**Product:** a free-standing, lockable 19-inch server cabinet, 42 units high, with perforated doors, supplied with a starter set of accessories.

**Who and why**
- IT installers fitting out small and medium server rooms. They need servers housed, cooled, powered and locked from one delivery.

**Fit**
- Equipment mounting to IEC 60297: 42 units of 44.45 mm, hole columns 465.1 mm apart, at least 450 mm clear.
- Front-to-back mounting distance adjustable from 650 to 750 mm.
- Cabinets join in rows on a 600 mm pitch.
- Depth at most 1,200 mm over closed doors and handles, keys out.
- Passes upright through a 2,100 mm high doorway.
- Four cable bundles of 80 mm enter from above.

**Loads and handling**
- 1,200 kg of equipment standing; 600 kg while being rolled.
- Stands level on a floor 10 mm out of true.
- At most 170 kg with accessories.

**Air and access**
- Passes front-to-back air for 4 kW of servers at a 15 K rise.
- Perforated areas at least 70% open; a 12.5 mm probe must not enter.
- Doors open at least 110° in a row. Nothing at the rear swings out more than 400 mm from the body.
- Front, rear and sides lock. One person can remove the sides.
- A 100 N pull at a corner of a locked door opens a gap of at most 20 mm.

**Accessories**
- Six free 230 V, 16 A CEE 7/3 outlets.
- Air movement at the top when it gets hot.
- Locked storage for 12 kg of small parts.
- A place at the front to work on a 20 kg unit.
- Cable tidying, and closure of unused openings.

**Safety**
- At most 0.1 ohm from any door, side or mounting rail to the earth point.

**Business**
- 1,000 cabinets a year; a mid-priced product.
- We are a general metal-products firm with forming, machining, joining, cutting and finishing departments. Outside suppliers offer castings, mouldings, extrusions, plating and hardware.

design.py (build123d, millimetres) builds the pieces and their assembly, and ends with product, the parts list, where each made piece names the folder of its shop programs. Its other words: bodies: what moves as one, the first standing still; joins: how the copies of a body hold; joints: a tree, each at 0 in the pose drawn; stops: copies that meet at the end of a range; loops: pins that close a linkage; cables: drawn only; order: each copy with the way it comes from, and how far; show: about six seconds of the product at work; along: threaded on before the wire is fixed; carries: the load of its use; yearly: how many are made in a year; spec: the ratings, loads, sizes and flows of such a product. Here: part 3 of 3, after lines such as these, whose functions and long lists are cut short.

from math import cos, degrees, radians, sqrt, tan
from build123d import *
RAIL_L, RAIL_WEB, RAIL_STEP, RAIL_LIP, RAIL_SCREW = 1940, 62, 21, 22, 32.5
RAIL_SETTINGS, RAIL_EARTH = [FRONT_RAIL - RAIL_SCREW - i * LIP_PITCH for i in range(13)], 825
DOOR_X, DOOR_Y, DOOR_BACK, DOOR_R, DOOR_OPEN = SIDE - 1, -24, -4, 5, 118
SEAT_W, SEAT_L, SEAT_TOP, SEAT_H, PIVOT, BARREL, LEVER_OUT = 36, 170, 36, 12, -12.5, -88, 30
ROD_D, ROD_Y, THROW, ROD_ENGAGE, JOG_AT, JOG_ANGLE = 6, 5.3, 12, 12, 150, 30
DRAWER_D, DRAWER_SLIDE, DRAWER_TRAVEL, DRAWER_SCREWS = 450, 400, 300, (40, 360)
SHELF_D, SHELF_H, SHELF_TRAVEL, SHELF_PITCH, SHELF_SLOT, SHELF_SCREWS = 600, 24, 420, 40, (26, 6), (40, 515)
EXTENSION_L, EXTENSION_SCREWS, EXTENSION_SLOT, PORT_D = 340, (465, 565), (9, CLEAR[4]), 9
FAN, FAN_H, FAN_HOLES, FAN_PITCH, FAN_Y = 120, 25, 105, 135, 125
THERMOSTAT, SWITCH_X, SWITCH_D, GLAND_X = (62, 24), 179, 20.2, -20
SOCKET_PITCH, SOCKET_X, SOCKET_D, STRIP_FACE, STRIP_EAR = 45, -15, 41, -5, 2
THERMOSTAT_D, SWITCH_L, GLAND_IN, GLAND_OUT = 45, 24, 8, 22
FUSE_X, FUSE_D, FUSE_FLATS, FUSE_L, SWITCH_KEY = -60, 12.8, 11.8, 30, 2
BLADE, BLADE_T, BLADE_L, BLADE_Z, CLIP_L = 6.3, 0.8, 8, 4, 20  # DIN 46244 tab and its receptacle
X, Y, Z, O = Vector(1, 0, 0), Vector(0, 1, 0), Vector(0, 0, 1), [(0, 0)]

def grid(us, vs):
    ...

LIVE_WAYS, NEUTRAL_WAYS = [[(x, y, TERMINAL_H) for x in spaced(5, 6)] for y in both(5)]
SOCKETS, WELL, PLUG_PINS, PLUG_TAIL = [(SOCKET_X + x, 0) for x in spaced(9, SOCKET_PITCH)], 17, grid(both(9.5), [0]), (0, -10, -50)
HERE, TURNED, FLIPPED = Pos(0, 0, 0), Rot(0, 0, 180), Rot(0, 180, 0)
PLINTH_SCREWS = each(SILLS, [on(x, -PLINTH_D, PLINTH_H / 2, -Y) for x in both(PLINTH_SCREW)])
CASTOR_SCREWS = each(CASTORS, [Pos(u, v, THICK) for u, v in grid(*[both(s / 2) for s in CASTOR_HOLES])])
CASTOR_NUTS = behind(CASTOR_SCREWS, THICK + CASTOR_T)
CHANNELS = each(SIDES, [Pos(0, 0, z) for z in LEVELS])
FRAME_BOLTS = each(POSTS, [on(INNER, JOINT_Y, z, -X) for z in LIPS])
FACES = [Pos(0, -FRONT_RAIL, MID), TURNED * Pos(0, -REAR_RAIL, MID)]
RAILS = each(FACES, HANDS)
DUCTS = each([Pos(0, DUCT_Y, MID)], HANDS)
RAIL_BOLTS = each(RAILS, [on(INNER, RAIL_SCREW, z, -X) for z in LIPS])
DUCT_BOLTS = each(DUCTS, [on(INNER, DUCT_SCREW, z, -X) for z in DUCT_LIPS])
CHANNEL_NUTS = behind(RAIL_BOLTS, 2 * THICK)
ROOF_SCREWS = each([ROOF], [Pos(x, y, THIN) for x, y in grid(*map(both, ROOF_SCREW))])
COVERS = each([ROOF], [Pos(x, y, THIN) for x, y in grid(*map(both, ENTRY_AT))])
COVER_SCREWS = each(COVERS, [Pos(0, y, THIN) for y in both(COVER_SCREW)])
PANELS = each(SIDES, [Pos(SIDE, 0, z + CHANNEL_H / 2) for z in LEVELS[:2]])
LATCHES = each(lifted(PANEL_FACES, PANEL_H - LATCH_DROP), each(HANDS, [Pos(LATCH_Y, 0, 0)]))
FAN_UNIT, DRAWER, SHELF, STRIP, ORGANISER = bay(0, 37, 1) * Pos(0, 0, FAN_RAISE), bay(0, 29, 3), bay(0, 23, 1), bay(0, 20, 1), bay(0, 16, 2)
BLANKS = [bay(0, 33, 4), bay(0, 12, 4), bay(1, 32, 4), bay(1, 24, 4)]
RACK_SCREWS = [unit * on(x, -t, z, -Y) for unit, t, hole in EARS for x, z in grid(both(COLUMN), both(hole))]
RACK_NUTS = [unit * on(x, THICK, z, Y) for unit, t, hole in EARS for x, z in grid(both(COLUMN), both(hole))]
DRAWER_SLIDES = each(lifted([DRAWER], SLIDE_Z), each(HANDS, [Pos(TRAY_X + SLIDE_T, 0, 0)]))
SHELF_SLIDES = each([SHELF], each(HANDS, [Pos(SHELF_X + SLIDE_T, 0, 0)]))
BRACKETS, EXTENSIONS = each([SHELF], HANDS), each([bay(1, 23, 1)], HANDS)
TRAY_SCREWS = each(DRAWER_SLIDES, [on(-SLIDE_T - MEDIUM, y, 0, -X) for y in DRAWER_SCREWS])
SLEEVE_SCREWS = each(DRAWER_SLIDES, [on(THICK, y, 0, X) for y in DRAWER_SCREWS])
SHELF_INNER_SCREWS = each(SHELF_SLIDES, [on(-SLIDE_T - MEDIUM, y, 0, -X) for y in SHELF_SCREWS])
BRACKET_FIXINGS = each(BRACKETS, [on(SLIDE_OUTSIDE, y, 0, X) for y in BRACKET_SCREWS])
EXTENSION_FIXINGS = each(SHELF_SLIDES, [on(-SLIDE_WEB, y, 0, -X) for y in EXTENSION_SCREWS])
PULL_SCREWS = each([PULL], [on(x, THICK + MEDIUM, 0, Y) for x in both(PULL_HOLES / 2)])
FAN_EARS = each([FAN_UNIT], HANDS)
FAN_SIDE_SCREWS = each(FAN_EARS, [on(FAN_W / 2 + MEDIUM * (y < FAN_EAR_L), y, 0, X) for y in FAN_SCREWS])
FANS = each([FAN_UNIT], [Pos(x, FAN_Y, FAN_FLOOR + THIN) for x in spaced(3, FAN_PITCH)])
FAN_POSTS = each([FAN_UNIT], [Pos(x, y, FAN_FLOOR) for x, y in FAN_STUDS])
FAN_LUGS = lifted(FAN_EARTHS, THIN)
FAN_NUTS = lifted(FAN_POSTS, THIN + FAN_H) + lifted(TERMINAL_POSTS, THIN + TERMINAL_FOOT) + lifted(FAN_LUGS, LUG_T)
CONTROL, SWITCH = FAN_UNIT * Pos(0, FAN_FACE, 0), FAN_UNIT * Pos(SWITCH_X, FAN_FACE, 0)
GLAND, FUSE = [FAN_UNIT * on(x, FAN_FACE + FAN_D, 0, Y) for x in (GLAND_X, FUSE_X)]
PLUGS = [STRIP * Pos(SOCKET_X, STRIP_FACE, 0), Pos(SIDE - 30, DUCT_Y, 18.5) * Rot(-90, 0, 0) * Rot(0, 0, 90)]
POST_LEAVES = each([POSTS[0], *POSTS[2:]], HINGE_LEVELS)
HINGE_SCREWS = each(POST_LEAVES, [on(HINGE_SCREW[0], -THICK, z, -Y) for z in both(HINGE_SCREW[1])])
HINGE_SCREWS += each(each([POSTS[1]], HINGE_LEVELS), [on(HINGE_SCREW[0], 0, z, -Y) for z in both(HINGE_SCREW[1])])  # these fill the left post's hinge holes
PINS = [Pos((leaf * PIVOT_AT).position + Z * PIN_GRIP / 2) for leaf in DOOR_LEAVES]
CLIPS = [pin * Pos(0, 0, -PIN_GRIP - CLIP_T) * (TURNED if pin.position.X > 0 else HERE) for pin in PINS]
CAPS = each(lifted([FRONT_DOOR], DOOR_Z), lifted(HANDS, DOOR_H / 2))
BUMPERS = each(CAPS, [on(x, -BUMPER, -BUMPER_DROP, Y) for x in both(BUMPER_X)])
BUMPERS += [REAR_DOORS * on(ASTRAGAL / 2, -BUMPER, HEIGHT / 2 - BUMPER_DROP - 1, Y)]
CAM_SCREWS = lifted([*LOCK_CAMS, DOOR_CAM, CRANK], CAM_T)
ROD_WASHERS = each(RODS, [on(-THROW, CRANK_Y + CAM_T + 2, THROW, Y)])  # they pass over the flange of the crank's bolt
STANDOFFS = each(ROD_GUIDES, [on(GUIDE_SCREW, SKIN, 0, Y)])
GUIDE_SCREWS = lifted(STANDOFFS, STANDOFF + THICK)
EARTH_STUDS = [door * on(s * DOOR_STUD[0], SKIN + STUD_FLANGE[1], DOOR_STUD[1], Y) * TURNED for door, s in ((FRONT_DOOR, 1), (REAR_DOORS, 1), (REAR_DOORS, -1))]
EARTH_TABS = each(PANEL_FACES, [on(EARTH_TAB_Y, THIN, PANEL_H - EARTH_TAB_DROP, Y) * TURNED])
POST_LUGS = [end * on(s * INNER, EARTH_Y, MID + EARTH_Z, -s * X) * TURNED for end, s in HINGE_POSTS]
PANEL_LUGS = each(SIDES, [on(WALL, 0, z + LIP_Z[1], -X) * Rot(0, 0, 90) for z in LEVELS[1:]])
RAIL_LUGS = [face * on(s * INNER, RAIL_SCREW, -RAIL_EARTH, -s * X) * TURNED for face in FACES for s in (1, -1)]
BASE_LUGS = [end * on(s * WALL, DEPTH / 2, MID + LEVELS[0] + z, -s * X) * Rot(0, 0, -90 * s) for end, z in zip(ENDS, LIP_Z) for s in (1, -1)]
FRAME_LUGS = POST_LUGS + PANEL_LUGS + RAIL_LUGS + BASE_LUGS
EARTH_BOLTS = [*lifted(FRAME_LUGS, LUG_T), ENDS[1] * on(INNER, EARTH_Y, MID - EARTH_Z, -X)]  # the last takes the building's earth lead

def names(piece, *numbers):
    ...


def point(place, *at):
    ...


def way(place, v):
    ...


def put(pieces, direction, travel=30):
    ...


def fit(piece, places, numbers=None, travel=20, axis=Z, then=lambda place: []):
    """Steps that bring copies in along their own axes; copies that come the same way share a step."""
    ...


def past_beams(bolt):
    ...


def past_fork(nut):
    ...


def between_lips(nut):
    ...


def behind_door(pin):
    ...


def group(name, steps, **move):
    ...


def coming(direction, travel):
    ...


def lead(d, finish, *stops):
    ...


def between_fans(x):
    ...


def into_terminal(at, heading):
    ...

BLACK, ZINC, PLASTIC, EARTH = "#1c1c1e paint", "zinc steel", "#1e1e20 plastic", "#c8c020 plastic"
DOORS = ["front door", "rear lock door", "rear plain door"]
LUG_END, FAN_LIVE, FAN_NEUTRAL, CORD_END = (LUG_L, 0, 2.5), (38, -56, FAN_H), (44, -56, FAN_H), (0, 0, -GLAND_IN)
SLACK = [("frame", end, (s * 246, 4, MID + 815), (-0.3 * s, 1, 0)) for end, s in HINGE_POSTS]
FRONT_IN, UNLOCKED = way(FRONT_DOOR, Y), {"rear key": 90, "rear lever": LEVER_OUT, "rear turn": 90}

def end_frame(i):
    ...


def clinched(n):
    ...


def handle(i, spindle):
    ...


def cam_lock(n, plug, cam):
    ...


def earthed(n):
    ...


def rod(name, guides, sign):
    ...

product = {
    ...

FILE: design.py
    "cables": [
        # earth leads from the doors, side panels and rails to bare threads in the frame
        *[lead(4, EARTH, (body, a, LUG_END, X), loop, ("frame", b, LUG_END, -X)) for body, a, loop, b in zip(DOORS, EARTH_STUDS, SLACK, POST_LUGS)],
        *[lead(4, EARTH, ("frame", a, (CLIP_L, 0, BLADE_Z + BLADE_T / 2), X), ("frame", b, (90, 260, 0), -X), ("frame", b, (55, 60, 15), -Y), ("frame", b, LUG_END, -X))
          for a, b in zip(EARTH_TABS, PANEL_LUGS)],

        *[lead(4, EARTH, ("frame", a, LUG_END, X), ("frame", face, (s * 230, RAIL_WEB + 10, -RAIL_EARTH - 60), Y), ("frame", b, (120, 0, 12), -X), ("frame", b, LUG_END, -X))
          for a, (face, s), b in zip(RAIL_LUGS, grid(FACES, (1, -1)), BASE_LUGS)],
        # the fan unit's cord and the strip's own pass over the organiser's folded edge, where a plug has room, and hang behind it
        lead(6, "black rubber", ("frame", PLUGS[0], PLUG_TAIL, -Z), ("frame", ORGANISER, (-25, 12, 60), (0, 0.6, -0.8)), ("frame", ORGANISER, (-10, 45, -20), Y),
             ("frame", SHELF, (GLAND_X, 300, -70), Y),
             ("frame", SHELF, (GLAND_X, SHELF_D + 30, 0), Z), ("frame", DRAWER, (GLAND_X, SHELF_D - 40, 80), Z), ("frame", GLAND, (0, 0, GLAND_OUT), -Z), ("frame", GLAND, CORD_END, -Z)),
        lead(7, "black rubber", ("frame", STRIP, (205, STRIP_FACE, 0), -Y), ("frame", STRIP, (245, -30, -35), -Z), ("frame", ORGANISER, (195, 10, 58), (-0.4, 0.7, -0.6)),
             ("frame", ORGANISER, (170, 40, -30), -Z), ("frame", ORGANISER, (215, 110, -120), Y), ("frame", ORGANISER, (240, 300, -400), -Z), ("frame", ORGANISER, (240, 450, -700), -Z), ("frame", HERE, (240, 190, 10), Y),
             ("frame", PLUGS[1], PLUG_TAIL, Z)),
        # live through fuse, switch, thermostat and terminal block to the fans, neutral back, earth to box and lid
        lead(1.8, "brown plastic", ("frame", GLAND, CORD_END, -Z), ("frame", FUSE, (0, 4, -FUSE_L), Z)),
        lead(1.8, "brown plastic", ("frame", FUSE, (0, -4, -FUSE_L), -Z), *between_fans(-FAN_PITCH / 2), ("frame", FAN_UNIT, (0, 54, 14), X),
             ("frame", FAN_UNIT, (140, 54, 10), X), ("frame", SWITCH, (4, SWITCH_L, 0), -Y)),
        lead(1.8, "brown plastic", ("frame", SWITCH, (-4, SWITCH_L, 0), Y), ("frame", FAN_UNIT, (150, 48, 0), -X), ("frame", FAN_UNIT, (35, 52, 0), -X),
             ("frame", CONTROL, (20, THERMOSTAT_D, 6), -Y)),
        *[lead(1.8, colour + " plastic", ("frame", CONTROL, (x, THERMOSTAT_D, 6), Y), ("frame", CONTROL, (x + 12, THERMOSTAT_D + 7, 6), X), *into_terminal(ways[0], X))
          for colour, x, ways in (("brown", 10, LIVE_WAYS), ("blue", 0, NEUTRAL_WAYS))],
        *[lead(1.8, colour + " plastic", ("frame", fan, at, Z), ("frame", fan, (at[0] + 6 * along.X, at[1] - 7, FAN_H + 10), along), *into_terminal(ways[i + 2], along))
          for colour, at, ways in (("brown", FAN_LIVE, LIVE_WAYS), ("blue", FAN_NEUTRAL, NEUTRAL_WAYS)) for i, (fan, along) in enumerate(zip(FANS, (X, X, -X)))],
        lead(1.8, "blue plastic", ("frame", GLAND, CORD_END, -Z), *between_fans(FAN_PITCH / 2), *into_terminal(NEUTRAL_WAYS[1], -Y)),
        lead(1.8, EARTH, ("frame", GLAND, CORD_END, -Z), ("frame", FAN_LUGS[0], LUG_END, -X)),
        lead(1.8, EARTH, ("frame", FAN_LUGS[1], LUG_END, X), ("frame", FAN_UNIT, (110, 220, -12), X), ("frame", FAN_UNIT, (90, 195, 8), Z), ("frame", FAN_LUGS[2], LUG_END, -X)),
    ],
    "order": [
        *group("front frame", end_frame(0)),
        *[step for n in range(1, 7) for step in group(f"channel {n}", clinched(n), **coming(way(CHANNELS[n - 1], X), 50))],
        *group("rear frame", end_frame(1), **coming(Y, 60)),
        *fit("Frame bolt", FRAME_BOLTS, then=past_beams), *fit("Plinth screw", PLINTH_SCREWS),
        *[step for n in range(1, 5) for step in group(f"leveller {n}", [{"put": [f"Foot-{n}"]}, put([f"Jam nut-{n}"], Z, 40)], **coming(-Z, 40))],
        *[put([f"Castor plate-{n}", f"Castor fork-{n}", f"Castor wheel-{n}"], -Z, 40) for n in range(1, 5)],
        *fit("Castor screw", CASTOR_SCREWS), *fit("Castor nut", CASTOR_NUTS, travel=13, then=past_fork),
        *fit("Channel nut", CHANNEL_NUTS, travel=5, then=between_lips), *fit("Rail", RAILS, axis=-X), *fit("Cable duct", DUCTS, axis=-X), *fit("Rail bolt", RAIL_BOLTS + DUCT_BOLTS),
        *fit("Cage nut", RACK_NUTS, travel=5),
        *[step for points in ((1, 2, 3), range(4, 12), range(12, 16)) for step in [
            *fit("Earth lug", EARTH_STUDS + FRAME_LUGS, [n + len(EARTH_STUDS) for n in points], 60), *fit("Earth bolt", EARTH_BOLTS, points, 60)]],
        *fit("Earth bolt", EARTH_BOLTS, [16], 60),
        *fit("Shelf extension", EXTENSIONS, axis=-X, then=lambda place: [Y * (EXTENSION_L + 200)]), *fit("Rack screw", RACK_SCREWS, range(21, 25)),
        *group("sliding shelf", [{"put": ["Shelf-1"]}, *[put([f"Shelf track-{n}", f"Shelf runner-{n}"], way(SHELF_SLIDES[n - 1], X)) for n in (1, 2)],
                                 *fit("Shelf screw", SHELF_INNER_SCREWS), *fit("Shelf bracket", BRACKETS, axis=X), *fit("Bracket screw", BRACKET_FIXINGS)], **coming(-Y, 720)),
        *fit("Rack screw", RACK_SCREWS, range(17, 21)), *fit("Extension screw", EXTENSION_FIXINGS, travel=30),
        *[step for n in range(1, 5) for step in [
            *group(f"panel {n}", [{"put": [f"Side panel-{n}"]}, *fit("Earth tab", EARTH_TABS, [n]), *fit("Earth clip", EARTH_TABS, [n], axis=X),
                                   *fit("Latch body", LATCHES, (2 * n - 1, 2 * n), axis=-Y)],
                   turn={"at": point(PANELS[n - 1]), "axis": way(PANELS[n - 1], Y), "angle": 8}, path=[way(PANELS[n - 1], Vector(2, 0, 14)), way(PANELS[n - 1], X * 60)]),
            *fit("Latch bolt", LATCHES, (2 * n - 1, 2 * n), 300, -X, lambda latch: [way(latch, Y * 100)]), *cam_lock(n, f"Lock plug-{n}", f"Cam-{n}")]],
        *fit("Post hinge", POST_LEAVES, axis=-Y), *fit("Hinge screw", HINGE_SCREWS),
        *fit("Blanking panel", BLANKS, (3, 4), 200, -Y), *fit("Rack screw", RACK_SCREWS, range(33, 41)),
        *group("plain door", [{"put": ["Rear plain door-1"]}, put(["Stile-1", *names("Door hinge", 5, 6)], -Y), *earthed(3), *fit("Bumper", BUMPERS, [5])], **coming(Y, 40)),
        *group("lock door", [{"put": ["Rear lock door-1"]}, put(names("Rod eye", 1, 2), -Y), *fit("Standoff", STANDOFFS),
                             put(["Stile-2", *names("Door hinge", 3, 4)], -Y), *earthed(2), *handle(1, "Rod spindle-1")], **coming(Y, 60)),
        *fit("Hinge pin", PINS, (3, 4, 5, 6), 95, then=behind_door), *fit("Pin clip", CLIPS, (3, 4, 5, 6), 12, X),
        # rods and crank go on with the leaf open
        *rod("Upper rod", (2, 1), 1), *rod("Lower rod", (3, 4), -1), *fit("Guide screw", GUIDE_SCREWS, travel=100),
        put(["Rod crank-1"], -Y, 100), *fit("Cam screw", CAM_SCREWS, [7], 100), *fit("Rod washer", ROD_WASHERS, travel=100),
        *group("drawer unit", [{"put": ["Drawer tray-1"]}, put(["Drawer front-1"], -Y), put(["Drawer pull-1"], -Y), *fit("Pull screw", PULL_SCREWS),
                               *cam_lock(5, "Drawer key-1", "Drawer cam-1"),
                               *[put([f"Drawer track-{n}", f"Drawer runner-{n}"], way(DRAWER_SLIDES[n - 1], X)) for n in (1, 2)], *fit("Tray screw", TRAY_SCREWS),
                               put(["Drawer sleeve-1"], Z, 140), *fit("Sleeve screw", SLEEVE_SCREWS)], **coming(-Y, 580)),
        *group("fan unit", [{"put": ["Fan box-1"]}, *fit("Fan stud", FAN_POSTS, travel=40, axis=-Z), put(names("Fan earth stud", 1, 2) + names("Terminal stud", 1, 2), -Z),
                            put([*names("Fan", 1, 2, 3), *names("Fan earth lug", 1, 2), "Terminal block-1"], Z, 45), *fit("Fan nut", FAN_NUTS, range(1, 11)), put(["Thermostat-1", "Switch-1"], -Y, 50),
                            put(["Gland-1", "Fuse-1"], Y, 40), put(["Gland nut-1"], -Y, 12),
                            *group("lid", [{"put": ["Fan lid-1"]}, put(["Fan earth stud-3"], Z), put(["Fan earth lug-3"], -Z, 50), *fit("Fan nut", FAN_NUTS, [11], 50)], **coming(Z, 45)),
                            *fit("Fan ear", FAN_EARS, axis=X), *fit("Lid screw", FAN_SIDE_SCREWS)], **coming(-Y, 380)),
        put(["Power strip-1", "Socket row-1"], -Y, 170), put(["Cable organiser-1"], -Y, 140), *fit("Blanking panel", BLANKS, (1, 2), 140, -Y),
        *fit("Rack screw", RACK_SCREWS, [*range(1, 17), *range(25, 33)]), put(["Plug-1"], -Y, 40), put(["Plug-2"], X, 80),
        put(["Roof-1"], Z), *fit("Roof screw", ROOF_SCREWS), *fit("Entry cover", COVERS), *fit("Cover screw", COVER_SCREWS),
        *group("door", [{"put": ["Front door-1"]}, put(names("Door hinge", 1, 2), FRONT_IN), put(names("Stile", 3, 4), FRONT_IN), *fit("Door cap", CAPS), *earthed(1),
                        *fit("Bumper", BUMPERS, range(1, 5)), *handle(0, "Cam spindle-1"), put(["Cam-5"], FRONT_IN), *fit("Cam screw", CAM_SCREWS, [6])], **coming(X, 60)),
        *fit("Hinge pin", PINS, (1, 2), 95), *fit("Pin clip", CLIPS, (1, 2), 12, X),
    ],
    "show": [
        {"move": {"drawer key": 90}, "seconds": 0.3},
        {"move": {"drawer": DRAWER_TRAVEL, "shelf": SHELF_TRAVEL}, "seconds": 1},
        {"move": {"drawer": 0, "shelf": 0}, "seconds": 0.8},
        {"move": {"drawer key": 0, "front door": -DOOR_OPEN}, "seconds": 1.3},
        {"move": {"front turn": -90, "rear key": 90}, "seconds": 0.4},
        {"move": {"front lever": -LEVER_OUT, "rear lever": LEVER_OUT}, "seconds": 0.3},
        {"move": {"front key": -90, "rear turn": 90}, "seconds": 0.4},
        {"move": {"rear lock door": 120}, "seconds": 0.9},
        {"move": {"rear plain door": 120}, "seconds": 0.9},
    ],
    "carries": [{"on": names("Rail", 1, 2, 3, 4), "newtons": 13240}, {"on": ["Shelf-1"], "newtons": 250}, {"on": ["Drawer tray-1"], "newtons": 150}],
    "spec": {"mates": [["Rail-1", "rack 19 posts"]], "air": {"in": [0, -1, 0], "watts": 5000, "rise": 15}, "rated_kg": 1350, "volts": 230, "watts": 45, "ip": 20, "grams": 150000,
             "work": [{"drive": "rear turn", "by": "hand", "out": "upper rod", "travel": 2 * THROW, "newtons": 20}]},
}
